Families in new or renovated timber-framed houses without a chimney want a real flame to sit by, and heat from it. They need a direct-vent gas fireplace with a log set, built into the wall. It takes its combustion air from outdoors and sends its exhaust back there; neither may mix with room air. It has to light and heat during a power cut.

The owner cleans the glass. A fitter must be able to take out the burner and gas controls from the room, with the wall finished. A late ignition must not break the glass or throw the front open, and the front must then seal again by itself.

| Item | Target or limit |
|---|---|
| Volume | 3,000 a year |
| Works cost | at most USD 650, without vent pipe |
| Framed opening | 1060 mm wide, 1000 mm high; fixed to the stud fronts; finished wall 18 mm ahead of them |
| Depth behind the wall face | at most 520 mm, including the vent's first turn upwards |
| Mass | at most 60 kg, for two people |
| View of the fire | at least 700 x 350 mm |
| Heat input | 6.5 to 8.5 kW; natural gas at up to 35 mbar, 1/2 NPT pipe |
| Vent | coaxial twist-lock pipe, 4 1/2 x 7 1/2 in: sockets of 115 and 191 mm bore; the outer has three 6 mm lugs, 3 mm high, 20 mm inside its mouth |
| Access to the glass | no tools; front opens at least 90 degrees |
| Hand force | at most 30 N on anything the user works |
| Framing timber | at most 65 K above the room |
| Standard | ANSI Z21.88 / CSA 2.33 |

# The design

**What the wall fixes**

The case is 1041 mm wide and 1050 mm over its side screw heads, so it slides between the studs with 5 mm to spare on each side. Four tabs lap the stud fronts by about 25 mm. Their back faces lie 18 mm behind the face, which brings the face flush with the finished wall.

**Getting the vent out of a shallow recess**

A collar straight out of the back is the obvious layout. It stands 43 mm proud, and a turn of 100 mm centre radius in pipe of 96 mm half width takes 196 mm more. Within 520 mm that leaves 281 mm for the case, but the back of the rear log lies about 318 mm behind the face. It doesn't fit.

I slope the rear of the top at 38 degrees and set both collars square to it. Their mouths reach 431 mm back and 909 mm up. With the same turn radius, the riser's back comes to about 473 mm. A level top with an upright collar would need no elbow, but the air duct would have to turn 90 degrees at its knee. On the slope it turns 52.

Outdoor air comes down between the collars, follows a duct down the firebox's slope and back, and enters through a low window. The duct is the narrowest place: 227.6 x 38.8 = 8,800 mm². At 7.5 kW the fire needs about 6 l/s of air with threefold excess, so the air moves at about 0.7 m/s. The flue has 10,400 mm².

**Two shells with room air between them**

Room air enters through the lower slots, passes round the firebox and leaves through the upper ones. Each slotted panel has 27,600 mm² open. The case stands 29 mm behind the duct and about 79 mm from the firebox's sides. A tray under the flat top carries 50 mm of mineral wool.

The case is 0.8 mm galvanised sheet. At 1.2 mm its 2.2 m² would weigh about 7 kg more and pass the mass limit by 3 kg.

**A firebox that stays sealed**

The firebox is 1.2 mm DC01, seam welded and painted with stove paint. Stainless would resist damp exhaust better, but the cost aim keeps it for smaller parts, such as the flue collar, its flare and the burner. The front is a single 3 mm plate, which gives the door gasket a flat seat and carries the hinge. Every screw into the firebox ends in a blind weld nut, so no thread leaks. A folded shield under the roof keeps the hottest gas off the top of the glass.

**Glass that may lift but not fly**

A door frame screwed down hard would seal, but it needs tools and can't yield to a late ignition. I hang the door on a continuous hinge and hold it with four over-centre latches, two above and two below.

Each latch has two springs of 1.8 mm wire, about 3.2 N/mm each and stretched 13 mm: about 85 N. Four latches give 340 N along 2.5 m of seal, or 0.13 N/mm. The seal's hollow bead is squeezed from 10 to 7 mm.

Over a sight area of 0.355 m², 340 N equals about 1 kPa. Above that the free side of the door lifts, until the two latch bars there meet the ends of their slots after 12 mm. The claws stay hooked and the springs pull the door back. At 1 kPa a 5 mm pane sees only about 5 N/mm².

The lever stops 14 degrees past centre. Closing takes at most 0.63 N·m, which is 13 N at the middle of the thumb plate. Toughened glass serves the cost aim; ceramic glass stands more heat but costs several times as much.

Either pane gets hot enough to burn a child who touches it, so the standard asks for a barrier in front. A screen fixed to the face would have to leave the door's free edge about 14 mm to lift, and fingers could get in through that gap. I hang the screen on the door, so that both lift together. It is one folded sheet of 1.5 mm DC01 with 300 windows of 8.5 x 108 mm, and stands 48 mm ahead of the pane. Four hooks drop 5 mm behind the door's trims; raised a little more than that, the screen comes off without tools. It leaves the panels free to swing, so the controls can be reached with it on.

**One jet, two lines of flame**

I want flame in front of both main logs from one pilot. Two burners would need two jets. One straight tube with 84 ports at 10 mm pitch would be longer than the 784 mm mouth. A hairpin of 25 mm stainless tube carries the row round its bend, so the flame crosses by itself. The ports are 2.5 mm, 412 mm² in all.

The jet is 2.38 mm. At 8.7 mbar gas leaves at about 49 m/s, so 4.45 mm² x 49 m/s x 0.9 x 38 MJ/m³ gives 7.5 kW.

**Heat in a power cut**

Electronic ignition needs mains or batteries. A standing pilot heats a thermopile, whose 750 mV works the main valve through a rocker switch. A thermocouple holds the safety magnet, and a piezo button lights the pilot. The price is a pilot that burns all the time.

**A gas module that leaves through the front**

Burner, pilot, grate and valve all hang on one plate, 490 x 296 mm, over a 444 x 250 mm opening in the firebox floor. Ten screws hold it. Spacers limit the gasket's squeeze from 3 to 2 mm. With the logs out, and the supply connector and the leads to igniter and switch undone, the whole module lifts through the door; the knobs clear the opening's edge by 5 mm.

**Flaps over the controls**

The slotted panels hide latches and knobs. Each swings 118 degrees on two pins, and spring noses hold it shut. It opens at about 15 N.

**Making 3,000 a year**

Large dies would not pay at this volume. Case, face, firebox, door, screen and brackets are laser cut and folded, which asks for straight bends, corner reliefs and holes away from the bends. The louver panels are turret punched, so all slots share one width. Tabs, catches and the latches' base, lever and claw come four to a fireplace, 12,000 a year, and earn small progressive dies. Collars are rolled, the flare is spun, the latches' pivot pins are headed and tubes are bent at one radius each. Glass, logs, valve, pilot, igniter, hinge, gaskets and fittings are bought.

**Order of assembly**

1. Weld the firebox, flue collar and flare, and paint the firebox with threads and later weld lands masked. Weld on duct, air collar, legs and control bracket.
2. Set it on the floor pan, weld on the face and paint that.
3. Spot weld top, side wrappers and tray, slide in the wool, lower this shell over the collars and screw it on, with the tabs under the side screws. Fit the heat shield.
4. Build and leak-test the gas module, lower it on its gasket and screw it down. Add connector, igniter and switch, then the logs.
5. Hang the glazed door, fit the latches, snap in the panels and hook the screen onto the door.

**Check against the brief**

- Opening: met, 1050 mm wide and 909 mm high.
- Depth: 431 mm to the collar, met; about 473 mm with the elbow, to be tested with the real one.
- Mass: met, 56 kg, of which the screen is 2.6 kg.
- View: met, 784 mm wide and, below the heat shield, about 399 mm high, seen through the screen. Its 74 webs of 2 mm and three ties of 3 mm leave 636 x 390 = 248,000 mm² clear; 700 x 350 mm is 245,000 mm².
- Heat input: met by calculation, 7.5 kW. That is 18 W per mm² of port, which is high for plain ports: more port area or less primary air must be worked out, and flame lift is to be tested.
- Gas supply: the connector's 1/2 NPT end is met; the valve's rating for 35 mbar isn't shown and must be confirmed with its maker.
- Vent sockets: met, 115 and 191 mm bore, with three 6 mm lugs, 3 mm high, 20 mm inside the outer mouth.
- Access to the glass: met without tools, 125 degrees with the screen on and 180 with it lifted off, once the panels are swung open, four levers thrown and four claws unhooked.
- Hand force: latches 13 N, or 17 N at the near edge of the thumb plate, panels 15 N and the screen's weight 26 N, met; bought knobs, igniter and switch to be tested.
- Power cut: met, as pilot, thermopile and piezo need no mains.
- Removal from the front: met, the module is 490 mm wide and about 275 mm high, the mouth 784 x 440 mm.
- Standard: the glass has its screen; how hot the screen gets, and whether it stays on its hooks in a late ignition, is to be tested.
- Separation of exhaust and room air, late ignition (with the blow when the latch bars reach the ends of their slots), timber temperature and the rest of the standard: to be tested, with the pane's temperature and the paint's life inside the firebox. If the pane gets too hot for toughened glass, it must be ceramic.
- Cost: not costed; parts and labour must be priced against the USD 650 before release. Mild steel, toughened glass and few dies serve it; the screen's 70 m of laser cut works against it.

Weak spots still open:

- The vent needs a 38 degree starter elbow. A stock 45 degree one leaves the riser 7 degrees out of plumb. The pipe's maker must be asked whether it will supply and approve a 38 degree one; otherwise the slope must change to suit a stock elbow.
- Six of the case's 14 tapping screws hold in 0.8 mm sheet, and one of them draws the right wrapper 0.8 mm onto the pan, which needs a step there.
- The upper panel falls shut unless a hand holds it up. It needs a stay, which isn't in the model yet.
- A panel comes off only when the catches at its ends are pulled inward.
- Only the face and the wall stop the door, at 125 degrees by the screen's edge and at 180 without the screen, so it must not be forced. A check strap has still to be designed.

design.py (build123d, millimetres) builds the pieces and their assembly, and ends with product, the parts list, where each made piece names the folder of its shop programs. Its other words: bodies: what moves as one, the first standing still; joins: how the copies of a body hold; joints: a tree, each at 0 in the pose drawn; after: joints that move first; holds_by: the pair that keeps a setting, or hand, or load; stops: copies that meet at the end of a range; springs: their two ends; cables: drawn only; order: each copy with the way it comes from, and how far; show: about six seconds of the product at work; bends: pressed aside as the other moves; in_place: wound, tied or threaded where it sits; yearly: how many are made in a year; spec: the ratings, loads, sizes and flows of such a product; turn: leaves its place by turning. Part 1 of 2:

FILE: design.py
"""Direct-vent gas fireplace with log set. Case, firebox and burner pieces are drawn about the middle of the front floor edge."""
from math import asin, atan2, cos, degrees, hypot, pi, radians, sin, tan

from build123d import *


X, Y, Z = Vector(1, 0, 0), Vector(0, 1, 0), Vector(0, 0, 1)
SIDES = (1, -1)
ON_BASE = (Align.CENTER, Align.CENTER, Align.MIN)
SPRING_T, CASE_T, FACE_T, BOX_T, BRACKET_T, SEAT_T, RUNNER_T = 0.4, 0.8, 1.2, 1.2, 2, 3, 3  # sheet thicknesses
M4_CLEAR, M5_CLEAR, M4_NUT, M5_NUT = 4.8, 5.8, 6, 7  # holes for screws, and for the blind weld nuts that keep the firebox sealed
NUT_PILOT, NUT_THREAD, TAPPING_HOLE = 1, 7, 3.2

# Case and face
WIDTH, HEIGHT, DEPTH = 1041, 880, 425
CHEEK, TAPER, CREASE, SLOPE = 42, 30, 247, 38
HALF, MID = WIDTH / 2, HEIGHT / 2
LIP, GAS_HOLE, TRAY_FRONT, TRAY_BACK = 20, 38, 22, 208
RAIL, STILE = 52, 66
RAIL_DEPTH, JAMB, STILE_LIP = 40, 52, 39
OPENING, TRAY_Z = HALF - STILE, HEIGHT - RAIL + FACE_T
TAB_W, TAB_H, TAB_R, TAB_Y, TAB_Z = 35, 120, 10, 17, (232, 670)
TAB_FOOT, TAB_SCREW = 23, (13, 34)  # foot and screws lie behind the tab
CHEEK_SCREWS = [(TAB_Y + TAB_SCREW[0], z + s * TAB_SCREW[1]) for z in TAB_Z for s in SIDES]
BACK_SCREWS = [Vector(x, DEPTH, 11) for x in (-250, 0, 250)]
TRAY_SCREWS = [(x, RAIL_DEPTH - 8) for x in (-300, 0, 300)]
AIR_BORE, FLUE_BORE = 191, 115  # sockets for 4 1/2 x 7 1/2 in coaxial twist-lock pipe; the first piece is the maker's starter elbow, cut to the slope
AIR_D, FLUE_D = AIR_BORE + 2 * CASE_T, FLUE_BORE + 2 * CASE_T
FLARE_D, COLLAR_PROUD, COLLAR_AT = 150, 43, 104
FLARE_H, FLARE_SEAT, LUG, LUG_DEEP, LUGS = 12, 126, (6, 3), 20, 3  # the lugs take the pipe's slots in a quarter turn
COLLAR_GAP, SEAM_GAP = 2, 0.15  # round the collar in the case top, and at seams that are closed by welding
UP_VENT = Vector(0, sin(radians(SLOPE)), cos(radians(SLOPE)))
DOWN_SLOPE = UP_VENT.cross(X)
VENT = Plane(Vector(0, CREASE, HEIGHT) + DOWN_SLOPE * COLLAR_AT, X, UP_VENT)

# Louver panels, drawn as the upper one. Each swings on two pins beside its rail, and comes off when its catches are pulled toward the middle
PANEL_H, PANEL_GAP, PANEL_RELIEF = 124, (2.5, 3), 2.5
PANEL_HALF, PANEL_UP = OPENING - PANEL_GAP[0], MID - RAIL - PANEL_GAP[1] - PANEL_H / 2
SLOT_L, SLOT_W, SLOT_PITCH, SLOT_COUNT = 133, 7, (152.5, 14.3), (5, 6)
FINGER_W, LEAF_W, RIVET_Y, RIVET_Z, RIVET_D = 24, 14, 11.5, 8, 3
NOSE_ROOT, NOSE_Y, NOSE_END, NOSE_ANGLE = 28, 33, 42, 35
DETENT, NOSE_PRESS = (6, 3), 0.4  # a nose clicks behind this pin, and its flank is drawn so far into it
PANEL_STUD, PANEL_EYE, EYE_FLARE, PULL_LIP = (6, 8), 6.4, 14, 8
PANEL_PIVOT, PANEL_STOP = Vector(0, 9, 51), Vector(0, LIP + PANEL_STUD[0] / 2, -30)
CATCH_X = PANEL_HALF - FACE_T
PANEL_STOPS = [Vector(OPENING, at.Y, s * (PANEL_UP + at.Z)) for s in SIDES for at in (PANEL_PIVOT, PANEL_STOP)]
DETENT_Y = NOSE_ROOT + (OPENING - DETENT[1] - CATCH_X + NOSE_PRESS) / tan(radians(NOSE_ANGLE)) - DETENT[0] / 2
RAIL_BEND = Vector(0, 2 * FACE_T, MID - RAIL + 2 * FACE_T - PANEL_UP) - PANEL_PIVOT  # an open panel lies on this bend of its rail
PANEL_SWING = degrees(atan2(RAIL_BEND.Z, -RAIL_BEND.Y)) + 90 - degrees(asin((PANEL_PIVOT.Y + 2 * FACE_T) / RAIL_BEND.length))

# Firebox
SEAT_Y, BOX_HALF, BOX_UP, BOX_CHEEK, BOX_CREASE, BOX_BACK = 32, 420, 236, 56, 110, 355
MOUTH, LAND, JAMB_LAP = (784, 440), 5, 6
BOX_FRONT, FLOOR_Z, CEILING = SEAT_Y + SEAT_T, MID - BOX_UP + BOX_T, MID + BOX_UP - BOX_T
DUCT_HALF, DUCT_DEEP, DUCT_FOOT, DUCT_FALL, AIR_WINDOW = 115, 40, 218, 4, (210, 50)
ROOF_BELOW = (VENT.origin - Vector(0, BOX_CREASE, CEILING)).dot(UP_VENT)
DUCT_BELOW = ROOF_BELOW - BOX_T - DUCT_DEEP
LEG_X, LEG_W, LEG_LIP = 190, 50, 16
SHIELD_Y, SHIELD_L, SHIELD_DROP = 62, 680, 55
SHIELD_SCREWS = [(x, SHIELD_Y - 13) for x in (-200, 0, 200)]

# Door, drawn about the middle of the face
DOOR_Y, DOOR_HALF, DOOR_UP, SIGHT_HALF, SIGHT_UP = 10, 428, 256, 394, 225
REVEAL, DOOR_EDGE, TRIM_HALF, TRIM_H = 8, 14, 422, 26
GLASS_T, TAPE, BED_W, SEAL_W, SQUEEZE = 5, 2, 25, 14, 3  # the hollow bead stands 10 off the pane and gives 30%
GLASS_Y = DOOR_Y + REVEAL + TAPE
PANE = (2 * (DOOR_HALF - BOX_T - TAPE), 2 * (DOOR_UP - BOX_T - TAPE))
RETAINER_HALF, RETAINER_BACK = 240, 45
RETAINER_SCREWS = [(x, RETAINER_BACK - 8) for x in (-200, 0, 200)]
KEEPER_W, KEEPER_LAND, KEEPER_WINDOW = 32, 7, (22, 18)
KNUCKLE, KNUCKLES, LEAF_T, HINGE_L, HINGE_FOOT = 8, 20, 2, 480, 14
HINGE = Vector(-DOOR_HALF - KNUCKLE / 2, 0, 0)
HINGE_SCREWS = [(-444, 105 * k) for k in range(-2, 3)]
SCREEN_T, SCREEN_HALF, SCREEN_UP, SCREEN_OUT = 1.5, 412, 255, 30
SCREEN_WINDOW, SCREEN_PITCH, SCREEN_COUNT = (8.5, 108), (10.5, 111), (75, 4)
SCREEN_SLOT, SCREEN_Z, SCREEN_NECK, SCREEN_DROP = (2.5, 12), DOOR_UP - TRIM_H / 2, 6, 5  # slots in the trims, and the hooks that drop behind them
SCREEN_BEND = (2 * SCREEN_T - SCREEN_HALF - HINGE.X, SCREEN_OUT - 2 * SCREEN_T)  # the open door's screen meets the face with this bend
DOOR_SWING = 180 - degrees(atan2(SCREEN_BEND[1], SCREEN_BEND[0]) + asin(2 * SCREEN_T / hypot(*SCREEN_BEND)))

# Latches, drawn about the point of the roof under the pivot
LATCH_X, LATCH_Y, LATCH_W, CHEEK_H, PIVOT_H = 290, 116, 46, 26, 16
LATCH_SCREWS = [(s * 13, -19) for s in SIDES]
PIN_D, PIN_HOLE, PIN_L, GROOVE_D, CLIP_GROOVE, HOOK_HOLE, HOOK_X = 5, 5.3, 88, 4, 0.8, 2.4, 38
PIVOT_HEAD, PIVOT_TAIL, LATCH_PLAY = (8, 1.8), 3, 0.3
LEVER_HALF = LATCH_W / 2 + LATCH_PLAY + BRACKET_T
CLIP_X, BAR_CLIP_X = LEVER_HALF + LATCH_PLAY, LATCH_W / 2 + LATCH_PLAY
PIVOT_GROOVE = (-CLIP_X - CLIP_GROOVE, -CLIP_X)
CRANK_R, CRANK_DOWN, LEVER_THROW, BAR_SLACK, BAR_TRAVEL = 18, 18, 120, 6, 12
CRANK, CRANK_OPEN = (Vector(0, CRANK_R * cos(radians(a)), PIVOT_H + CRANK_R * sin(radians(a))) for a in (-CRANK_DOWN, LEVER_THROW - CRANK_DOWN))
CLAW_L, CLAW_LIP, CLAW_RAKE, CLAW_CURL, CLAW_HOLE = 25.5, 9, 10, 285, (4, 8)
CLAW_PLAN = [(LATCH_W / 2 - BOX_T - LATCH_PLAY, 0), (LATCH_W / 2 - BOX_T - LATCH_PLAY, -13), (9, -19), (9, -CLAW_L)]
CLAW_BEND = (CLAW_L - BRACKET_T * tan(radians(45 + CLAW_RAKE / 2)), PIN_HOLE / 2 - BRACKET_T)  # laid back, the claw rests on this bend
BAR = Vector(0, -45, DOOR_UP - BOX_UP - CLAW_BEND[1])
CLAW_SWING = 180 + degrees(asin((BAR.Z - BOX_T - 2 * BRACKET_T) / hypot(*CLAW_BEND)) - atan2(CLAW_BEND[1], CLAW_BEND[0]))
KEEPER_Y = LATCH_Y + BAR.Y - CLAW_L + (BRACKET_T + BOX_T) * tan(radians(CLAW_RAKE))
KEEPER_EDGE = (LATCH_Y + BAR.Y - BAR_SLACK - KEEPER_Y, CLAW_BEND[1])  # slackened, the claw sinks onto this edge of its window
CLAW_SINK = degrees(asin(PIN_HOLE / 2 / hypot(*KEEPER_EDGE)) - atan2(KEEPER_EDGE[1], KEEPER_EDGE[0]))
SPRING_D, SPRING_WIRE, SPRING_COILS, SPRING_FREE = 14, 1.8, 16, 44.5  # lengths are between the pins; each hook reaches 1.9 further, into its cross hole
PULL = (CRANK - BAR).normalized()
SPRING_L = (CRANK - BAR).length - PIN_D

# Burner module
PLATE, PLATE_Y, PLATE_LAP, PLATE_RIM = (490, 296), 198, 23, 10
GASKET_T, GASKET_FREE, SPACER = 2, 3, (10, 5.3)  # spacers stop the squeeze at a third
UNDER = FLOOR_Z + GASKET_T
DECK = UNDER + BOX_T
TUBE_D, TUBE_WALL, TUBE_R, BURNER_H = 25, 1.2, 50, 98
FRONT_RUN, HAIRPIN_X, BURNER_END, FLAT_L = 122, -185, 250, 15
REAR_RUN = FRONT_RUN + 2 * TUBE_R
SCREW_X, SCREW_Y = ((size - PLATE_LAP) / 2 for size in PLATE)
PLATE_SCREWS = [(SCREW_X * k / 3, PLATE_Y + s * SCREW_Y) for k in (-3, -1, 1, 3) for s in SIDES] + [(s * SCREW_X, REAR_RUN) for s in SIDES]
JET = Vector(198, REAR_RUN, DECK)
PORT_D, PORT_PITCH, AIR_HOLE_D, AIR_HOLE_Z = 2.5, 10, 10, 26  # the air holes are fixed, for natural gas
BURNER_TABS, BURNER_TAB_HOLE = [(-90, REAR_RUN + TUBE_D / 2), (90, FRONT_RUN + TUBE_D / 2)], 13
JET_D, JET_AF, JET_HEX, JET_NOSE, JET_THREAD, JET_SHANK, JET_BORE = 2.38, 19, 6, 8, 10, 13, 5  # number 42 jet on M10 x 1
BULKHEAD_D, BULKHEAD_FLAT, BULKHEAD_H, LOCK_NUT_H, JET_WASHER = 16, 7, 10, 8, (16, 10.2, 1)  # M16 x 1.5; its flat keys it in the plate
RUNNER_X, RUNNER_W, RUNNER_FRONT, RUNNER_BACK, RUNNER_FEET = 130, 30, 104, 296, (83, 312)
LOG_Z, LOG_Y, LOG_SEAT, STUD = DECK + BURNER_H - TUBE_D / 2, (173, 280), 72, (5, 30)
GRATE_BAR, GRATE_TOP = (440, 6, 25), DECK + 58
PRONG, PRONG_PITCH, PRONG_FLAT, PRONG_R, PRONG_RISE, PRONG_TIP = 10, 100, 38, 15, 45, 22
PILOT, PILOT_BACK, PILOT_FLANGE, PILOT_SCREW = Vector(0, 248, DECK + 68), 14, 5, (26, -11)
PILOT_FOOT, LEAD_SLOT, PAD_T = (112, 26), (30, 12), 2.5  # the slot passes the thermocouple's nut and the terminals
PILOT_FEET = [(s * 42, PILOT.Y) for s in SIDES]
VALVE, VALVE_BOX, NPT, NPT_DEEP = Vector(-30, 132, 85), (100, 56, 56), 17, 10  # 3/8 NPT ports; its connector passes 35 under the lower latch's lever
VALVE_FRONT, VALVE_BACK = VALVE.Y - VALVE_BOX[1] / 2, VALVE.Y + VALVE_BOX[1] / 2
VALVE_SCREWS = [(VALVE.X + s * 38, VALVE.Z + up) for s in SIDES for up in (2, 20)]
VALVE_FEET = [(VALVE.X + s * 38, VALVE_BACK + y) for s in SIDES for y in (13, 61)]
KNOBS = [Vector(VALVE.X + x, VALVE_FRONT, VALVE.Z) for x in (-22, 18)]
KNOB_PUSH, KNOB_PILOT, KNOB_ON, FLAME_HIGH, PILOT_PORT = 4, 90, 180, 120, 16
TERMINALS = [Vector(VALVE.X + x, VALVE_FRONT + 8, VALVE.Z + 42) for x in (22, 32, 42)]  # TP, TPTH, TH
FITTING_L, SOCKET, FEED_D, FEED_R, PILOT_D, PILOT_R, LINE_WALL = 22, 12, 9.5, 30, 6, 20, 0.8
ELBOW_DROP, ELBOW_ARM, FEED_JOG = 20, 26, 95
FEED_FROM = VALVE + X * (VALVE_BOX[0] / 2 + FITTING_L - SOCKET)
FEED_TO = Vector(JET.X - ELBOW_ARM + SOCKET, JET.Y, UNDER - ELBOW_DROP)
PILOT_FROM, PILOT_TO = Vector(PILOT.X, VALVE_BACK - SOCKET, VALVE.Z - 19), PILOT - Z * 14
CONTROLS, CONTROLS_W = Vector(165, 52, 100), 80  # low down, in the room air that comes in
IGNITER, ROCKER, IGNITER_D, ROCKER_BODY = CONTROLS - X * 18, CONTROLS + X * 20, 16, (19, 12.7)
IGNITER_L, IGNITER_STROKE, CONNECTOR_L = 45, 6, 300
RUNNER_SCREWS = [(s * RUNNER_X, y) for s in SIDES for y in RUNNER_FEET]
BURNER_SCREWS = [(x, y + BURNER_TAB_HOLE) for x, y in BURNER_TABS]
DECK_SCREWS = RUNNER_SCREWS + BURNER_SCREWS + PILOT_FEET
FEED_PATH = [FEED_FROM, Vector(FEED_JOG, FEED_FROM.Y, FEED_FROM.Z), Vector(FEED_JOG, FEED_TO.Y, FEED_TO.Z), FEED_TO]
PILOT_PATH = [PILOT_FROM, Vector(PILOT.X, PILOT.Y, PILOT_FROM.Z), PILOT_TO]
THERMOPILE, ELECTRODE, THERMOCOUPLE = Vector(-17, 0, -24), Vector(11, -3, -24), Vector(21, 0, -24)
LEAD_HOLES = [Vector(x, y, 0) for x in (-7, 7) for y in (-3, 3)]
TOP_LOGS = {"Crossing log": (-5, 130, 230), "Left log": (-150, 100, 200), "Right log": (165, 70, 200)}  # x, heading, length
TOP_LOG_R, TOP_LOG_Y = 26, sum(LOG_Y) / 2


# Sheet-metal features

def sketch_on(plane, corners):
    """A polygon on plane; a corner's fourth number is its radius."""
    flat = [tuple(plane.to_local_coords(Vector(*tuple(c)[:3])))[:2] for c in corners]
    with BuildSketch() as outline:
        Polygon(*flat, align=None)
        for at, corner in zip(flat, map(tuple, corners)):
            if len(corner) > 3:
                fillet(outline.vertices().sort_by_distance(at)[0], corner[3])
    return outline.sketch


def middle(corners):
    return sum((Vector(*tuple(c)[:3]) for c in corners), Vector()) / len(corners)


def wall(t, normal, *corners):
    """The first wall of a sheet piece, t thick along normal. Returns its plane."""
    plane = Plane(middle(corners), z_dir=normal)
    extrude(plane * sketch_on(plane, corners), t, dir=plane.z_dir)
    return plane


def flange(on, t, a, b, *far, gap=0, r=0):
    """Bends a flange from the edge a-b of the wall on that plane, and returns the flange's plane.
    far: its other corners from b round to a, or one vector for a plain lip. gap: corner relief at both ends."""
    a, b, r = Vector(a), Vector(b), r or t
    along = (b - a).normalized()
    square = lambda v: v - along * v.dot(along)
    out, way = square(a - on.origin).normalized(), square(far[0] if len(far) == 1 else middle(far) - a).normalized()
    angle = atan2(way.dot(on.z_dir), way.dot(out))
    back = (r + t * (angle > 0)) * tan(abs(angle) / 2)
    p, q = a + along * gap, b - along * gap
    corners = [p, q, q + way * far[0].length, p + way * far[0].length] if len(far) == 1 else [a, b, *far]
    plane = Plane(middle(corners), z_dir=on.z_dir * cos(angle) - out * sin(angle))
    ends = (a - along * back, b + along * back)
    extrude(on * sketch_on(on, [*ends, ends[1] - out * back, ends[0] - out * back]), t, dir=on.z_dir, mode=Mode.SUBTRACT)
    leaf = sketch_on(plane, corners) - sketch_on(plane, [*ends, ends[1] + way * back, ends[0] + way * back])
    extrude(plane * leaf, t, dir=plane.z_dir)
    p, q, centre = p - out * back, q - out * back, on.z_dir * (r + t if angle > 0 else -r)
    root = Face(Wire.make_polygon([p, q, q + on.z_dir * t, p + on.z_dir * t]))
    revolve(root, Axis(p + centre, out.cross(centre)), degrees(abs(angle)))
    return plane


def strip(t, width, normal, *path):
    """A strip, width along x, bent at each point of the (y, z) path."""
    left, right = ([Vector(s * width / 2, y, z) for y, z in path] for s in SIDES)
    on = wall(t, normal, left[0], right[0], right[1], left[1])
    for k in range(1, len(path) - 1):
        on = flange(on, t, left[k], right[k], left[k + 1] - left[k])


def pan(t, normal, corners, lips, gap):
    """A wall with a lip on every edge."""
    on = wall(t, normal, *corners)
    for a, b in zip(corners, corners[1:] + corners[:1]):
        flange(on, t, a, b, normal * lips, gap=gap)


def holes(d, way, places, reach=4):
    with Locations(*[Plane(at, z_dir=way) for at in places]):
        Cylinder(d / 2, 2 * reach, mode=Mode.SUBTRACT)


def rod(d, a, b, mode=Mode.ADD):
    with Locations(Plane(Vector(a), z_dir=Vector(b) - Vector(a))):
        Cylinder(d / 2, (Vector(b) - Vector(a)).length, align=ON_BASE, mode=mode)


def hexagon(af, a, b):
    plane = Plane(Vector(a), z_dir=Vector(b) - Vector(a))
    with BuildSketch(plane) as section:
        RegularPolygon(af / 2, 6, major_radius=False)
    extrude(section.sketch, (Vector(b) - Vector(a)).length)


def block(a, b, mode=Mode.ADD):
    with Locations(middle([a, b])):
        Box(*(abs(q - p) for p, q in zip(a, b)), mode=mode)


def pipe(path, d, thick):
    with BuildSketch(Plane(path @ 0, z_dir=path % 0)) as ring:
        Circle(d / 2)
        Circle(d / 2 - thick, mode=Mode.SUBTRACT)
    sweep(ring.sketch, path)


def mirrored(corners):
    """The right-hand corners, then the left-hand ones on the way back."""
    return [*corners, *((-c[0], *c[1:]) for c in reversed(corners))]


def upright(half, y, z0, z1):
    return mirrored([(half, y, z0), (half, y, z1)])


def at_z(places, z):
    return [Vector(x, y, z) for x, y in places]


def case_x(y, inset=0):
    return HALF - (y - CHEEK) * tan(radians(TAPER)) - inset / cos(radians(TAPER))


def case_z(y):
    return HEIGHT - (y - CREASE) * tan(radians(SLOPE))


def box_x(y, inset=0):
    return BOX_HALF - (y - BOX_CHEEK) * tan(radians(TAPER)) - inset / cos(radians(TAPER))


def box_z(y):
    return CEILING - (y - BOX_CREASE) * tan(radians(SLOPE))


# Case

def case_corner(s, y, z):
    return Vector(s * case_x(y, CASE_T), y, z)


def make_floor_pan():
    back = DEPTH - CASE_T
    with BuildPart() as part:
        base = wall(CASE_T, Z, *mirrored([(HALF - CASE_T, 0, 0), (HALF - CASE_T, CHEEK - 0.25, 0), tuple(case_corner(1, back, 0))]))
        flange(base, CASE_T, case_corner(1, back, 0), case_corner(-1, back, 0), Z * LIP, gap=4)
        for s in SIDES:
            flange(base, CASE_T, case_corner(s, CHEEK, 0), case_corner(s, back, 0), Z * LIP, gap=4)
        holes(TAPPING_HOLE, Y, BACK_SCREWS)
    return part.part


def make_case_top():
    back = DEPTH - CASE_T
    front, crease, eave = ({s: case_corner(s, y, z) for s in SIDES} for y, z in ((CHEEK, HEIGHT), (CREASE, HEIGHT), (back, case_z(back))))
    with BuildPart() as part:
        flat = wall(CASE_T, -Z, *mirrored([(HALF - CASE_T, 0, HEIGHT), (HALF - CASE_T, CHEEK - 0.25, HEIGHT), tuple(crease[1])]))
        slope = flange(flat, CASE_T, crease[1], crease[-1], eave[-1], eave[1], gap=3)
        flange(slope, CASE_T, eave[1], eave[-1], -Z * LIP, gap=8)
        for s in SIDES:
            flange(flat, CASE_T, front[s], crease[s], -Z * LIP, gap=10)
            flange(slope, CASE_T, crease[s], eave[s], -Z * LIP, gap=10)
        holes(AIR_D + 2 * COLLAR_GAP, UP_VENT, [VENT.origin])
    return part.part


def wrapper_half(s, y):
    """One side of the case and half of its back, at y."""
    low, high, foot, head = (s * case_x(y), y, 0), (s * case_x(y), y, case_z(y)), (s * HALF, CHEEK, 0), (s * HALF, CHEEK, HEIGHT)
    back = wall(CASE_T, -Y, low, high, (-s * LIP / 2, y, case_z(y)), (-s * LIP / 2, y, 0))  # the halves lap at the middle
    side = flange(back, CASE_T, low, high, (s * case_x(CREASE), CREASE, HEIGHT), head, foot)
    flange(side, CASE_T, foot, head, -Y * CHEEK)
    holes(M4_CLEAR, X, [(s * HALF, *at) for at in CHEEK_SCREWS])
    holes(M4_CLEAR, Y, BACK_SCREWS)
    return side


def make_left_wrapper():
    with BuildPart() as part:
        side = wrapper_half(-1, DEPTH)
        holes(GAS_HOLE, side.z_dir, [(-case_x(VALVE.Y), VALVE.Y, VALVE.Z)])  # gas entry
    return part.part


def make_right_wrapper():
    with BuildPart() as part:
        wrapper_half(1, DEPTH + CASE_T)
    return part.part

def make_insulation_tray():
    """A second skin under the top, which carries the insulation and ties the case to the upper rail."""
    front, back = ({s: Vector(s * case_x(y, 2 * CASE_T), y, TRAY_Z) for s in SIDES} for y in (JAMB, TRAY_BACK))
    with BuildPart() as part:
        base = wall(CASE_T, Z, *mirrored([(front[1].X, TRAY_FRONT, TRAY_Z), tuple(front[1]), tuple(back[1])]))
        flange(base, CASE_T, back[1], back[-1], Z * LIP, gap=4)
        for s in SIDES:
            flange(base, CASE_T, front[s], back[s], -Z * LIP, gap=4)
        holes(TAPPING_HOLE, Z, at_z(TRAY_SCREWS, TRAY_Z))
    return part.part


def make_insulation():
    with BuildPart() as part:
        wall(HEIGHT - TRAY_Z - 2 * CASE_T, Z, *mirrored([(case_x(y, 4), y, TRAY_Z + CASE_T) for y in (CHEEK, TRAY_BACK - 2)]))
    return part.part


def make_face_rail():
    with BuildPart() as part:
        strip(FACE_T, WIDTH - 2 * CASE_T, Z, (RAIL_DEPTH, MID - RAIL), (0, MID - RAIL), (0, MID - CASE_T), (RAIL_DEPTH, MID - CASE_T))
        holes(M4_CLEAR, Z, at_z(TRAY_SCREWS, MID - RAIL))
    return part.part

def make_face_stile():
    """Its jamb is cut back where the firebox's front laps behind it."""
    up, seat = MID - RAIL, BOX_UP + LAND + 2
    inner, outer = ([(x, 0, -up), (x, 0, up)] for x in (OPENING, HALF - CASE_T))
    jamb = [(OPENING, JAMB, up), (OPENING, JAMB, seat), (OPENING, SEAT_Y, seat)]
    with BuildPart() as part:
        face = wall(FACE_T, Y, *inner, *outer[::-1])
        flange(face, FACE_T, *inner, *jamb, *((x, y, -z) for x, y, z in reversed(jamb)))
        flange(face, FACE_T, *outer, Y * STILE_LIP)
        holes(TAPPING_HOLE, X, [(HALF, y, z - MID) for y, z in CHEEK_SCREWS])
    return part.part


def make_nailing_tab():
    up, heel = TAB_H / 2, TAB_H / 2 - TAB_FOOT + 4
    with BuildPart() as part:
        foot = wall(FACE_T, X, (0, 0, -up), (0, 0, up), (0, 4, up, 2), (0, TAB_FOOT, heel, 2), (0, TAB_FOOT, -heel, 2), (0, 4, -up, 2))
        flange(foot, FACE_T, (0, 0, -up), (0, 0, up), (TAB_W, 0, up, TAB_R), (TAB_W, 0, -up, TAB_R))
        holes(M4_CLEAR, X, [(0, TAB_SCREW[0], s * TAB_SCREW[1]) for s in SIDES])
    return part.part


def panel_eye():
    """The (y, z) corners of the flared slot that guides a panel onto its pivot pin."""
    apex, mouth = PANEL_PIVOT.Y - PANEL_EYE / 2 / sin(radians(EYE_FLARE)), LIP + 1
    return [(apex, PANEL_PIVOT.Z, PANEL_EYE / 2), *((mouth, PANEL_PIVOT.Z + s * (mouth - apex) * tan(radians(EYE_FLARE))) for s in SIDES)]


def make_louver_panel():
    with BuildPart() as part:
        pan(FACE_T, Y, upright(PANEL_HALF, 0, -PANEL_H / 2, PANEL_H / 2), LIP, PANEL_RELIEF)
        with BuildSketch(Plane.XZ):
            with GridLocations(*SLOT_PITCH, *SLOT_COUNT):
                SlotOverall(SLOT_L, SLOT_W)
        extrude(amount=-FACE_T, mode=Mode.SUBTRACT)
        holes(RIVET_D + 0.1, X, [(s * PANEL_HALF, RIVET_Y, k * RIVET_Z) for s in SIDES for k in SIDES])
        extrude(Plane.YZ * sketch_on(Plane.YZ, [(0, *corner) for corner in panel_eye()]), HALF, both=True, mode=Mode.SUBTRACT)
        for s in SIDES:  # beside the door, a finger hooks behind what is left of the lip
            block((s * DOOR_HALF, PULL_LIP, -PANEL_H / 2), (s * (PANEL_HALF - PANEL_RELIEF), LIP, FACE_T - PANEL_H / 2), Mode.SUBTRACT)
    return part.part


def make_panel_catch():
    """Its nose holds the panel shut, and the eye of one leaf springs over the pivot pin. Two leaves make it fit either end."""
    root, end, rise, r = LIP - 2, PANEL_PIVOT.Z + LEAF_W / 2, tan(radians(NOSE_ANGLE)), 6 * SPRING_T
    half = [(0, 3, end, 2), (0, root, end), (0, root, end - LEAF_W), (0, root - 3, end - LEAF_W, 1), (0, root - 3, FINGER_W / 2, 3), (0, NOSE_ROOT, FINGER_W / 2)]
    lead_in = Vector(-rise, 1, 0) * (NOSE_END - NOSE_Y)
    with BuildPart() as part:
        band = wall(SPRING_T, -X, *half, *((x, y, -z, *rest) for x, y, z, *rest in reversed(half)))
        edge, ramp = [Vector(0, NOSE_ROOT, s * FINGER_W / 2) for s in SIDES], Vector(rise, 1, 0) * (NOSE_Y - NOSE_ROOT)
        flank = flange(band, SPRING_T, *edge, ramp, r=r)
        flange(flank, SPRING_T, *(p + ramp for p in edge), lead_in, r=r)
        for s in SIDES:
            flange(band, SPRING_T, (0, root, s * end), (0, root, s * (end - LEAF_W)), lead_in, r=r)
        holes(RIVET_D + 0.1, X, [(0, RIVET_Y, s * RIVET_Z) for s in SIDES])
        holes(PANEL_EYE, X, [(0, PANEL_PIVOT.Y, s * PANEL_PIVOT.Z) for s in SIDES])
    return part.part



def make_firebox_front():
    """One flat seat for the door gasket, thick enough to stay flat when welded and to carry the hinge."""
    with BuildPart() as part:
        with BuildSketch(Plane.XZ.offset(-SEAT_Y)):
            with Locations((0, MID)):
                Rectangle(2 * (OPENING + JAMB_LAP), 2 * (BOX_UP + LAND))
                RectangleRounded(*MOUTH, 3, mode=Mode.SUBTRACT)
        extrude(amount=-SEAT_T)
        holes(M4_NUT, Y, [(x, SEAT_Y, MID + z) for x, z in HINGE_SCREWS])
    return part.part


def make_firebox_shell():
    with BuildPart() as part:
        back = wall(BOX_T, -Y, *upright(box_x(BOX_BACK), BOX_BACK, FLOOR_Z, box_z(BOX_BACK)))
        for s in SIDES:
            x, foot, head = s * box_x(BOX_BACK), (s * BOX_HALF, BOX_CHEEK, FLOOR_Z), (s * BOX_HALF, BOX_CHEEK, CEILING)
            side = flange(back, BOX_T, (x, BOX_BACK, FLOOR_Z), (x, BOX_BACK, box_z(BOX_BACK)), (s * box_x(BOX_CREASE), BOX_CREASE, CEILING, 3), head, foot)
            flange(side, BOX_T, foot, head, -Y * (BOX_CHEEK - BOX_FRONT))
        with Locations((0, BOX_BACK, DUCT_FOOT + BOX_T + AIR_WINDOW[1] / 2)):
            Box(AIR_WINDOW[0], 4, AIR_WINDOW[1], mode=Mode.SUBTRACT)
    return part.part


def box_plan(back, z):
    return mirrored([(BOX_HALF + LAND, BOX_FRONT, z), (BOX_HALF + LAND, BOX_CHEEK + 1.3, z), (box_x(back, -LAND), back, z)])


def latch_screws(z):
    return [(s * LATCH_X + x, LATCH_Y + y, z) for s in SIDES for x, y in LATCH_SCREWS]


def make_firebox_roof():
    plan = box_plan(BOX_CREASE, CEILING)
    with BuildPart() as part:
        flat = wall(BOX_T, Z, *plan)
        flange(flat, BOX_T, plan[3], plan[2], *mirrored([(box_x(BOX_BACK, -LAND), BOX_BACK, box_z(BOX_BACK))]), gap=1)
        holes(FLUE_D + 2 * SEAM_GAP, UP_VENT, [VENT.offset(-ROOF_BELOW).origin])
        holes(M4_NUT, Z, latch_screws(CEILING) + at_z(SHIELD_SCREWS, CEILING))
    return part.part


def make_firebox_floor():
    with BuildPart() as part:
        wall(BOX_T, -Z, *box_plan(BOX_BACK + LAND, FLOOR_Z))
        with BuildSketch(Plane.XY.offset(FLOOR_Z)):
            with Locations((0, PLATE_Y)):
                RectangleRounded(*(size - 2 * PLATE_LAP for size in PLATE), 3)
        extrude(amount=-BOX_T, mode=Mode.SUBTRACT)
        holes(M4_NUT, Z, latch_screws(FLOOR_Z))
        holes(M5_NUT, Z, at_z(PLATE_SCREWS, FLOOR_Z))
    return part.part


def make_leg():
    with BuildPart() as part:
        pan(BOX_T, -Y, upright(LEG_W / 2, 0, CASE_T, MID - BOX_UP), LEG_LIP, 3)
    return part.part


def make_control_bracket():
    """A channel from the floor pan up to the firebox."""
    with BuildPart() as part:
        pan(BOX_T, Y, upright(CONTROLS_W / 2, CONTROLS.Y, CASE_T, MID - BOX_UP), LEG_LIP, 3)
        holes(IGNITER_D + 0.3, Y, [IGNITER - X * CONTROLS.X])
        with Locations(ROCKER - X * CONTROLS.X):
            Box(ROCKER_BODY[0] + 0.2, 4, ROCKER_BODY[1] + 0.2, mode=Mode.SUBTRACT)
    return part.part


def make_air_duct():
    """Leads air from the outer collar down the slope and the back of the firebox. Its foot falls to the window's sill, so that no water stands in it."""
    back, centre = BOX_BACK + DUCT_DEEP, VENT.offset(-DUCT_BELOW).origin
    head = centre - DOWN_SLOPE * (AIR_D / 2 + 12)
    knee = centre + DOWN_SLOPE * ((back - centre.Y) / DOWN_SLOPE.Y)
    heel, toe = Vector(0, back, DUCT_FOOT + DUCT_FALL), Vector(0, BOX_BACK, DUCT_FOOT)
    eave = Vector(0, BOX_BACK, box_z(BOX_BACK)) + UP_VENT * BOX_T
    crease = Vector(0, BOX_CREASE + BOX_T * tan(radians(SLOPE / 2)), CEILING + BOX_T)
    drop = (head.Z - crease.Z) / UP_VENT.Z
    across = lambda p: (p + X * DUCT_HALF, p - X * DUCT_HALF)
    with BuildPart() as part:
        hood = wall(BOX_T, -UP_VENT, *across(head), *across(knee)[::-1])
        leg = flange(hood, BOX_T, *across(knee), *across(heel)[::-1], gap=2.5)
        flange(hood, BOX_T, *across(head), -UP_VENT * (drop - 1), gap=2.5)
        flange(leg, BOX_T, *across(heel), toe - heel, gap=2.5)
        for s in SIDES:
            upper = (head, knee - DOWN_SLOPE * 0.3, eave - DOWN_SLOPE * 0.3, crease, head - UP_VENT * drop)
            lower = (knee - Z * 0.3, heel, toe, Vector(0, BOX_BACK, eave.Z - 1.5), eave - Z * 0.3 + Y * 0.3)
            for on, corners in ((hood, upper), (leg, lower)):
                flange(on, BOX_T, *(p + X * s * DUCT_HALF for p in corners), gap=2.5)
        holes(AIR_D + 2 * SEAM_GAP, UP_VENT, [centre])
    return part.part


def collar(d, below):
    with BuildPart() as part:
        with BuildSketch():
            Circle(d / 2)
            Circle(d / 2 - CASE_T, mode=Mode.SUBTRACT)
        extrude(amount=-below - COLLAR_PROUD)
    return part.part


def make_flue_collar():
    return collar(FLUE_D, ROOF_BELOW - FLARE_H)


def flare_profile(bore):
    return FilletPolyline((bore / 2, CASE_T), (FLARE_SEAT / 2, CASE_T), (FLARE_D / 2 - CASE_T, FLARE_H), radius=3)


def make_flue_flare():
    """Leads the inner pipe, which the fitter can't see, into the flue collar."""
    with BuildPart() as part:
        with BuildSketch(Plane.XZ):
            with BuildLine():
                flare_profile(FLUE_BORE)
                offset(amount=CASE_T, side=Side.RIGHT)
            make_face()
        revolve(axis=Axis.Z)
    return part.part


def make_air_collar():
    return collar(AIR_D, DUCT_BELOW + BOX_T)


def make_heat_shield():
    """Keeps the hottest gas off the top of the glass, and shades the roof under the latches."""
    with BuildPart() as part:
        strip(BOX_T, SHIELD_L, -Z, (SHIELD_Y - 23, CEILING), (SHIELD_Y, CEILING), (SHIELD_Y + SHIELD_DROP, CEILING - SHIELD_DROP))
        holes(M4_CLEAR, Z, at_z(SHIELD_SCREWS, CEILING))
    return part.part


# Door

def make_door_rail():
    outer, inner = (mirrored([(x, DOOR_Y, z)]) for x, z in ((DOOR_HALF, DOOR_UP), (SIGHT_HALF, SIGHT_UP)))
    edge, tip = DOOR_Y + DOOR_EDGE, KEEPER_Y + KEEPER_LAND
    k0, k1 = LATCH_X - KEEPER_W / 2, LATCH_X + KEEPER_W / 2
    ears = [(DOOR_HALF, edge), (k1, edge, 3), (k1, tip, 2), (k0, tip, 2), (k0, edge, 3), (RETAINER_HALF, edge, 3), (RETAINER_HALF, RETAINER_BACK, 3)]
    with BuildPart() as part:
        face = wall(BOX_T, Y, *outer, *inner[::-1])
        flange(face, BOX_T, *inner, Y * REVEAL)
        flange(face, BOX_T, *outer[::-1], *mirrored([(x, y, DOOR_UP, *r) for x, y, *r in ears]), gap=3)
        with BuildSketch(Plane.XY.offset(DOOR_UP)):
            with Locations([(s * LATCH_X, KEEPER_Y - KEEPER_WINDOW[1] / 2) for s in SIDES]):
                RectangleRounded(*KEEPER_WINDOW, 1)  # for the latches' claws
        extrude(amount=-BOX_T, mode=Mode.SUBTRACT)
        holes(M4_CLEAR, Z, at_z(RETAINER_SCREWS, DOOR_UP))
    return part.part


def make_door_stile():
    outer, inner = ([(x, DOOR_Y, s * z) for s in SIDES] for x, z in ((DOOR_HALF, DOOR_UP), (SIGHT_HALF, SIGHT_UP)))
    edge = [(DOOR_HALF, DOOR_Y + y, s * (DOOR_UP - BOX_T)) for s, y in ((-1, BOX_T), (-1, DOOR_EDGE), (1, DOOR_EDGE), (1, BOX_T))]  # meets the rails, and closes the corners
    with BuildPart() as part:
        face = wall(BOX_T, Y, *outer, *inner[::-1])
        flange(face, BOX_T, *inner, Y * REVEAL)
        flange(face, BOX_T, *outer, *edge, gap=2.5)
    return part.part


def make_door_trim():
    with BuildPart() as part:
        pan(BOX_T, Y, upright(TRIM_HALF, 0, DOOR_UP - TRIM_H, DOOR_UP), DOOR_Y, 2.5)
        with Locations([(s * (SCREEN_HALF - SCREEN_T / 2), 0, SCREEN_Z) for s in SIDES]):
            Box(SCREEN_SLOT[0], 4, SCREEN_SLOT[1], mode=Mode.SUBTRACT)  # for the screen's hooks
    return part.part


def make_screen():
    """Keeps hands off the glass. It hangs in the door's trims by four hooks, so it lifts with the door, and comes off when it is raised."""
    back, heel, tip, deep, step = -0.3, BOX_T + 0.4, 7, DOOR_Y - 2, DOOR_UP - TRIM_H - 7
    upper, lower = ([(back, low + SCREEN_NECK), (tip, low + SCREEN_NECK), (tip, low - SCREEN_DROP), (heel, low - SCREEN_DROP), (heel, low), (back, low)]
                    for low in (s * SCREEN_Z - SCREEN_SLOT[1] / 2 for s in SIDES))
    edge = [(back, SCREEN_UP), *upper, (back, step), (deep, step), (deep, -step), (back, -step), *lower, (back, -SCREEN_UP)]
    with BuildPart() as part:
        front = wall(SCREEN_T, Y, *upright(SCREEN_HALF, -SCREEN_OUT, -SCREEN_UP, SCREEN_UP))
        for s in SIDES:
            x, z = s * SCREEN_HALF, s * SCREEN_UP
            flange(front, SCREEN_T, (x, -SCREEN_OUT, -SCREEN_UP), (x, -SCREEN_OUT, SCREEN_UP), *((x, *c) for c in edge), gap=3.5)
            flange(front, SCREEN_T, (SCREEN_HALF, -SCREEN_OUT, z), (-SCREEN_HALF, -SCREEN_OUT, z), Y * (SCREEN_OUT - 1), gap=3.5)
        with BuildSketch(Plane.XZ.offset(SCREEN_OUT)):
            with GridLocations(*SCREEN_PITCH, *SCREEN_COUNT):
                Rectangle(*SCREEN_WINDOW)
        extrude(amount=-SCREEN_T, mode=Mode.SUBTRACT)
    return part.part


def make_glass_retainer():
    y, z = GLASS_Y + GLASS_T + TAPE, DOOR_UP - BOX_T
    with BuildPart() as part:
        strip(BOX_T, 2 * RETAINER_HALF, -Z, (RETAINER_BACK, z), (y, z), (y, z - 12))
        holes(M4_NUT, Z, at_z(RETAINER_SCREWS, z))
    return part.part


def slab(size, y0, y1, mode=Mode.ADD):
    block((-size[0] / 2, y0, -size[1] / 2), (size[0] / 2, y1, size[1] / 2), mode)


def make_glass():
    with BuildPart() as part:
        slab(PANE, GLASS_Y, GLASS_Y + GLASS_T)
    return part.part


def make_door_gasket():
    """Double-bead tape, folded round the pane's edge. The firm front bead beds in the frame and keeps the pane off the reveal's edge;
    the soft hollow one seals on the firebox. Both are drawn solid and square"""
    with BuildPart() as part:
        slab([size - 2 * TAPE for size in PANE], DOOR_Y + BOX_T, GLASS_Y)
        slab([size - 2 * (TAPE + BED_W) for size in PANE], DOOR_Y, GLASS_Y, Mode.SUBTRACT)
        slab([size + 2 * TAPE for size in PANE], GLASS_Y - TAPE, GLASS_Y + GLASS_T + TAPE)
        slab((2 * (SIGHT_HALF + SEAL_W), 2 * (SIGHT_UP + SEAL_W)), GLASS_Y, SEAT_Y + SQUEEZE)
        slab(PANE, GLASS_Y, GLASS_Y + GLASS_T, Mode.SUBTRACT)
        slab((2 * SIGHT_HALF, 2 * SIGHT_UP), 0, JAMB, Mode.SUBTRACT)
    return part.part


def knuckles(first):
    """Every second knuckle, and room for the other leaf's."""
    step = HINGE_L / KNUCKLES
    for k in range(KNUCKLES):
        foot = HINGE + Z * (k * step - HINGE_L / 2)
        if k % 2 == first:
            rod(KNUCKLE, foot, foot + Z * step)
        else:
            rod(KNUCKLE + 0.6, foot, foot + Z * step, Mode.SUBTRACT)


def make_hinge_fixed_leaf():
    """The pin lies in the plane of the face, so that the door folds back flat on the wall."""
    x, up = HINGE.X - KNUCKLE / 2, HINGE_L / 2
    with BuildPart() as part:
        block((x, HINGE.Y, -up), (x + LEAF_T, SEAT_Y, up))
        block((x - HINGE_FOOT, SEAT_Y - LEAF_T, -up), (x, SEAT_Y, up))
        knuckles(0)
        rod(KNUCKLE - 2 * LEAF_T - 0.2, HINGE - Z * up, HINGE + Z * up)
        holes(M4_CLEAR, Y, [(x, SEAT_Y, z) for x, z in HINGE_SCREWS])
    return part.part


def make_hinge_door_leaf():
    up = HINGE_L / 2
    with BuildPart() as part:
        block((-DOOR_HALF - LEAF_T, HINGE.Y, -up), (-DOOR_HALF, DOOR_Y + DOOR_EDGE, up))
        knuckles(1)
        rod(KNUCKLE - 2 * LEAF_T, HINGE - Z * up, HINGE + Z * up, Mode.SUBTRACT)
    return part.part


# Over-centre latch. Shut, the lever's pin lies 14 degrees past centre, and two springs draw the bar and its claw back with about 85 N. An ignition pulse
# lifts the door against them until the bar meets the end of its level slot; the claw stays in its window, and the springs reseat the door.

def make_latch_base():
    front, back, ledge, horn, top = BAR.Y - BAR_TRAVEL - 7, CRANK.Y + 5, CRANK.Z - PIN_D / 2, CRANK_OPEN.Y - PIN_D / 2, CRANK_OPEN.Z + 4
    cheek = [(back, ledge, 1.5), (7, ledge, 1.5), (7, PIVOT_H + 7, 5), (horn, PIVOT_H + 7, 2), (horn, top, 1.5), (horn - 7, top, 3), (horn - 18, CHEEK_H, 3), (front, CHEEK_H, 3)]
    with BuildPart() as part:
        sole = wall(BOX_T, Z, *mirrored([(LATCH_W / 2, front, 0), (LATCH_W / 2, back, 0)]))
        for x in (LATCH_W / 2, -LATCH_W / 2):
            flange(sole, BOX_T, (x, front, 0), (x, back, 0), *((x, *c) for c in cheek))
        with BuildSketch(Plane.YZ):
            SlotArc(Edge.make_line((BAR.Y + 3, BAR.Z), (BAR.Y - BAR_TRAVEL + (PIN_HOLE - PIN_D) / 2, BAR.Z)), PIN_HOLE)
        extrude(amount=LATCH_W, both=True, mode=Mode.SUBTRACT)
        holes(PIN_HOLE, X, [Z * PIVOT_H], LATCH_W)
        holes(M4_CLEAR, Z, at_z(LATCH_SCREWS, 0))
    return part.part


def make_latch_lever():
    top, pad, tip = PIVOT_H + 11, 38, 60
    arm = [(tip, top - 11, 3), (CRANK.Y + 3, CRANK.Z - 6, 5), (-6, PIVOT_H - 7, 5), (-6, PIVOT_H + 6, 5), (pad, PIVOT_H + 5, 1)]
    with BuildPart() as part:
        thumb = wall(BRACKET_T, -Z, *mirrored([(LEVER_HALF, pad, top), (LEVER_HALF, tip, top)]))
        for x in (LEVER_HALF, -LEVER_HALF):
            flange(thumb, BRACKET_T, (x, pad, top), (x, tip, top), *((x, *c) for c in arm))
        holes(PIN_HOLE, X, [Z * PIVOT_H, CRANK], LATCH_W)
        holes(4, Z, [(0, (pad + tip) / 2, top)])
    return part.part

def make_latch_claw():
    """Drawn about the bar, round which it is curled. The lip is raked back, so that the pull draws it into the window."""
    plan = mirrored([(x, y, PIN_HOLE / 2) for x, y in CLAW_PLAN])
    with BuildPart() as part:
        web = wall(BRACKET_T, Z, *plan)
        flange(web, BRACKET_T, plan[3], plan[4], Vector(0, sin(radians(CLAW_RAKE)), -cos(radians(CLAW_RAKE))) * CLAW_LIP)
        revolve(part.faces().sort_by(Axis.Y)[-1], Axis((0, 0, 0), -X), CLAW_CURL)
        holes(CLAW_HOLE[0], Z, [(0, -CLAW_HOLE[1], PIN_HOLE / 2)])  # for the die's pilot
    return part.part


def pin_grooves(clip_x):
    return [(clip_x, clip_x + CLIP_GROOVE), (-clip_x - CLIP_GROOVE, -clip_x)]


def grooves(spans):
    for z0, z1 in spans:
        rod(PIN_D, Z * z0, Z * z1, Mode.SUBTRACT)
        rod(GROOVE_D, Z * z0, Z * z1)


def spring_pin(clip_x):
    """At each end, a groove for a clip and a cross hole for a spring's hook."""
    with BuildPart() as part:
        Cylinder(PIN_D / 2, PIN_L)
        chamfer(part.edges().filter_by(GeomType.CIRCLE), 0.4)
        grooves(pin_grooves(clip_x))
        holes(HOOK_HOLE, Y, [Z * s * HOOK_X for s in SIDES])
    return part.part


def make_lever_pin():
    return spring_pin(CLIP_X)


def make_latch_bar():
    return spring_pin(BAR_CLIP_X)


def make_pivot_pin():
    with BuildPart() as part:
        rod(PIN_D, -Z * (CLIP_X + PIVOT_TAIL), Z * LEVER_HALF)
        rod(PIVOT_HEAD[0], Z * LEVER_HALF, Z * (LEVER_HALF + PIVOT_HEAD[1]))
        ends = part.edges().filter_by(GeomType.CIRCLE).sort_by(Axis.Z)
        chamfer([ends[0], ends[-1]], 0.4)
        grooves([PIVOT_GROOVE])
    return part.part


def make_latch_spring():  # coils and hooks are drawn as a tube
    with BuildPart() as part:
        Cylinder(SPRING_D / 2, SPRING_L, align=ON_BASE)
        Cylinder(SPRING_D / 2 - SPRING_WIRE, SPRING_L, align=ON_BASE, mode=Mode.SUBTRACT)
    return part.part

# Burner module

def make_burner_plate():
    with BuildPart() as part:
        pan(BOX_T, Z, mirrored([(PLATE[0] / 2, PLATE_Y - s * PLATE[1] / 2, UNDER) for s in SIDES]), PLATE_RIM, 3)  # the rim stiffens the seal between the screws
        holes(M5_CLEAR, Z, at_z(PLATE_SCREWS, DECK))
        holes(M5_NUT, Z, at_z(DECK_SCREWS + VALVE_FEET, DECK))
        with BuildSketch(Plane(JET)):
            bulkhead(0.15)
        extrude(amount=-BOX_T, mode=Mode.SUBTRACT)
        lead_slot()
    return part.part


def bulkhead(play=0):
    Circle(BULKHEAD_D / 2 + play)
    split(bisect_by=Plane.YZ.offset(BULKHEAD_FLAT + play), keep=Keep.BOTTOM)


def lead_slot():
    with BuildSketch(Plane((PILOT.X, PILOT.Y, DECK))) as slot:
        SlotOverall(*LEAD_SLOT)
    extrude(slot.sketch, 5, both=True, mode=Mode.SUBTRACT)


def make_plate_gasket():  # drawn as squeezed
    with BuildPart() as part:
        with BuildSketch(Plane.XY.offset(FLOOR_Z)):
            with Locations((0, PLATE_Y)):
                RectangleRounded(*PLATE, 3)
                RectangleRounded(*(size - 2 * PLATE_LAP for size in PLATE), 3, mode=Mode.SUBTRACT)
        extrude(amount=GASKET_T)
        holes(SPACER[0], Z, at_z(PLATE_SCREWS, UNDER))
    return part.part


def hairpin(start_x, end_x):
    z = DECK + BURNER_H
    with BuildLine() as line:
        rear = Line((start_x, REAR_RUN, z), (HAIRPIN_X, REAR_RUN, z))
        turn = TangentArc(rear @ 1, (HAIRPIN_X, FRONT_RUN, z), tangent=-X)
        Line(turn @ 1, (end_x, FRONT_RUN, z))
    return line.wire()


def burner_ports():
    """Each port's distance along the tube from the first bend, and its place."""
    row = hairpin(JET.X - TUBE_R, BURNER_END - 60)
    return {run: row @ (run / row.length) + Z * (TUBE_D / 2) for run in range(3 * PORT_PITCH, int(row.length), PORT_PITCH)}


def make_burner():
    z, neck = DECK + BURNER_H, BURNER_END - FLAT_L - 1.2 * TUBE_D
    wide = pi * (TUBE_D - TUBE_WALL) / 2 + TUBE_WALL
    with BuildPart() as part:
        with BuildLine():
            riser = Line(JET + Z * LOCK_NUT_H, JET + Z * (BURNER_H - TUBE_R))
            knee = TangentArc(riser @ 1, (JET.X - TUBE_R, REAR_RUN, z), tangent=Z)
        pipe(Wire([riser, knee, *hairpin(JET.X - TUBE_R, neck).edges()]), TUBE_D, TUBE_WALL)
        for inset, mode in ((0, Mode.ADD), (TUBE_WALL, Mode.SUBTRACT)):  # the end is pressed shut
            sections = []
            for x, w, h in ((neck, TUBE_D + 0.01, TUBE_D), (BURNER_END - FLAT_L, wide, 2 * TUBE_WALL + 0.02 * bool(inset))):
                with BuildSketch(Plane((x, FRONT_RUN, z), Y, X), mode=Mode.PRIVATE) as section:
                    SlotOverall(w - 2 * inset, h - 2 * inset)
                sections.append(section.sketch.face())
            loft(sections, ruled=True, mode=mode)
        with BuildSketch(Plane((BURNER_END, FRONT_RUN, z), Y, X)):
            SlotOverall(wide, 2 * TUBE_WALL)
        extrude(amount=-FLAT_L)
        holes(PORT_D, Z, burner_ports().values())
        holes(AIR_HOLE_D, Y, [JET + Z * AIR_HOLE_Z], TUBE_D)
    return part.part


def make_burner_tab():
    with BuildPart() as part:
        strip(BRACKET_T, 32, Z, (BURNER_TAB_HOLE + 9, 0), (0, 0), (0, BURNER_H + 5))
        holes(M5_CLEAR, Z, [Y * BURNER_TAB_HOLE])
    return part.part


def make_orifice():
    """Seals on the elbow with a copper washer, inside the firebox. The corners of its hexagon centre the burner."""
    nose = JET_HEX + JET_NOSE
    with BuildPart() as part:
        with BuildSketch():
            RegularPolygon(JET_AF / 2, 6, major_radius=False)
        extrude(amount=JET_HEX)
        rod(JET_THREAD, -Z * JET_SHANK, Z * nose)
        ends = part.edges().filter_by(GeomType.CIRCLE).sort_by(Axis.Z)
        chamfer([ends[0], ends[-1]], 0.8)
        rod(JET_THREAD, -Z * 2, Z * 0, Mode.SUBTRACT)
        rod(JET_THREAD - 1.6, -Z * 2, Z * 0)
        rod(JET_BORE, -Z * JET_SHANK, Z * (nose - 5), Mode.SUBTRACT)
        with Locations(Z * (nose - 5)):
            Cone(JET_BORE / 2, 0, JET_BORE / 2 / tan(radians(59)), align=ON_BASE, mode=Mode.SUBTRACT)
        rod(JET_D, Z * 0, Z * nose, Mode.SUBTRACT)
    return part.part


def make_grate_runner():
    front, back, low = RUNNER_FRONT + RUNNER_T, RUNNER_BACK - RUNNER_T, DECK
    top = LOG_Z - RUNNER_T
    with BuildPart() as part:
        strip(RUNNER_T, RUNNER_W, Z, (RUNNER_FEET[0] - 9, low), (front, low), (front, top), (back, top), (back, low), (RUNNER_FEET[1] + 9, low))
        holes(M5_CLEAR, Z, [(0, y, DECK) for y in RUNNER_FEET])
        holes(STUD[0], Z, [(0, y, LOG_Z) for y in LOG_Y])
    return part.part


def make_grate_bar():
    with BuildPart() as part:
        Box(*GRATE_BAR, align=(Align.CENTER, Align.MAX, Align.MAX))
    return part.part


def make_grate_prong():
    with BuildPart() as part:
        with BuildLine(Plane.YZ):
            flat = Line((0, 0), (-PRONG_FLAT, 0))
            bend = JernArc((-PRONG_FLAT, 0), (-1, 0), PRONG_R, -PRONG_RISE)
            Line(bend @ 1, bend @ 1 + (bend % 1) * PRONG_TIP)
        with BuildSketch(Plane.XZ):
            Rectangle(PRONG, PRONG)
        sweep()
    return part.part


def make_pilot_bracket():
    """Carries the pilot and shields it from the incoming air. Its foot clamps the lead gasket, and two screws free it all."""
    y, z = PILOT.Y + PILOT_BACK + BRACKET_T, DECK + GASKET_T
    with BuildPart() as part:
        strip(BRACKET_T, PILOT_FOOT[0], Z, (PILOT.Y - PILOT_FOOT[1] / 2, z), (y, z), (y, PILOT.Z + 12))
        holes(M5_CLEAR, Z, at_z(PILOT_FEET, z))
        lead_slot()
        holes(M4_CLEAR, Y, [(s * PILOT_SCREW[0], y, PILOT.Z + PILOT_SCREW[1]) for s in SIDES])
    return part.part


def make_valve_bracket():
    with BuildPart() as part:
        strip(BRACKET_T, VALVE_BOX[0], -Z, (VALVE_FEET[-1][1] + 9, UNDER), (VALVE_BACK, UNDER), (VALVE_BACK, VALVE.Z - 8))
        holes(M5_CLEAR, Z, [(x - VALVE.X, y, UNDER) for x, y in VALVE_FEET])
        holes(M5_CLEAR, Y, [(x - VALVE.X, VALVE_BACK, z) for x, z in VALVE_SCREWS])
    return part.part


def gas_line(corners, d, r):
    with BuildPart() as part:
        with BuildLine() as path:
            FilletPolyline(*corners, radius=r)
        pipe(path.wire(), d, LINE_WALL)
    return part.part


def make_feed_tube():
    return gas_line(FEED_PATH, FEED_D, FEED_R)


def make_pilot_tube():
    return gas_line(PILOT_PATH, PILOT_D, PILOT_R)
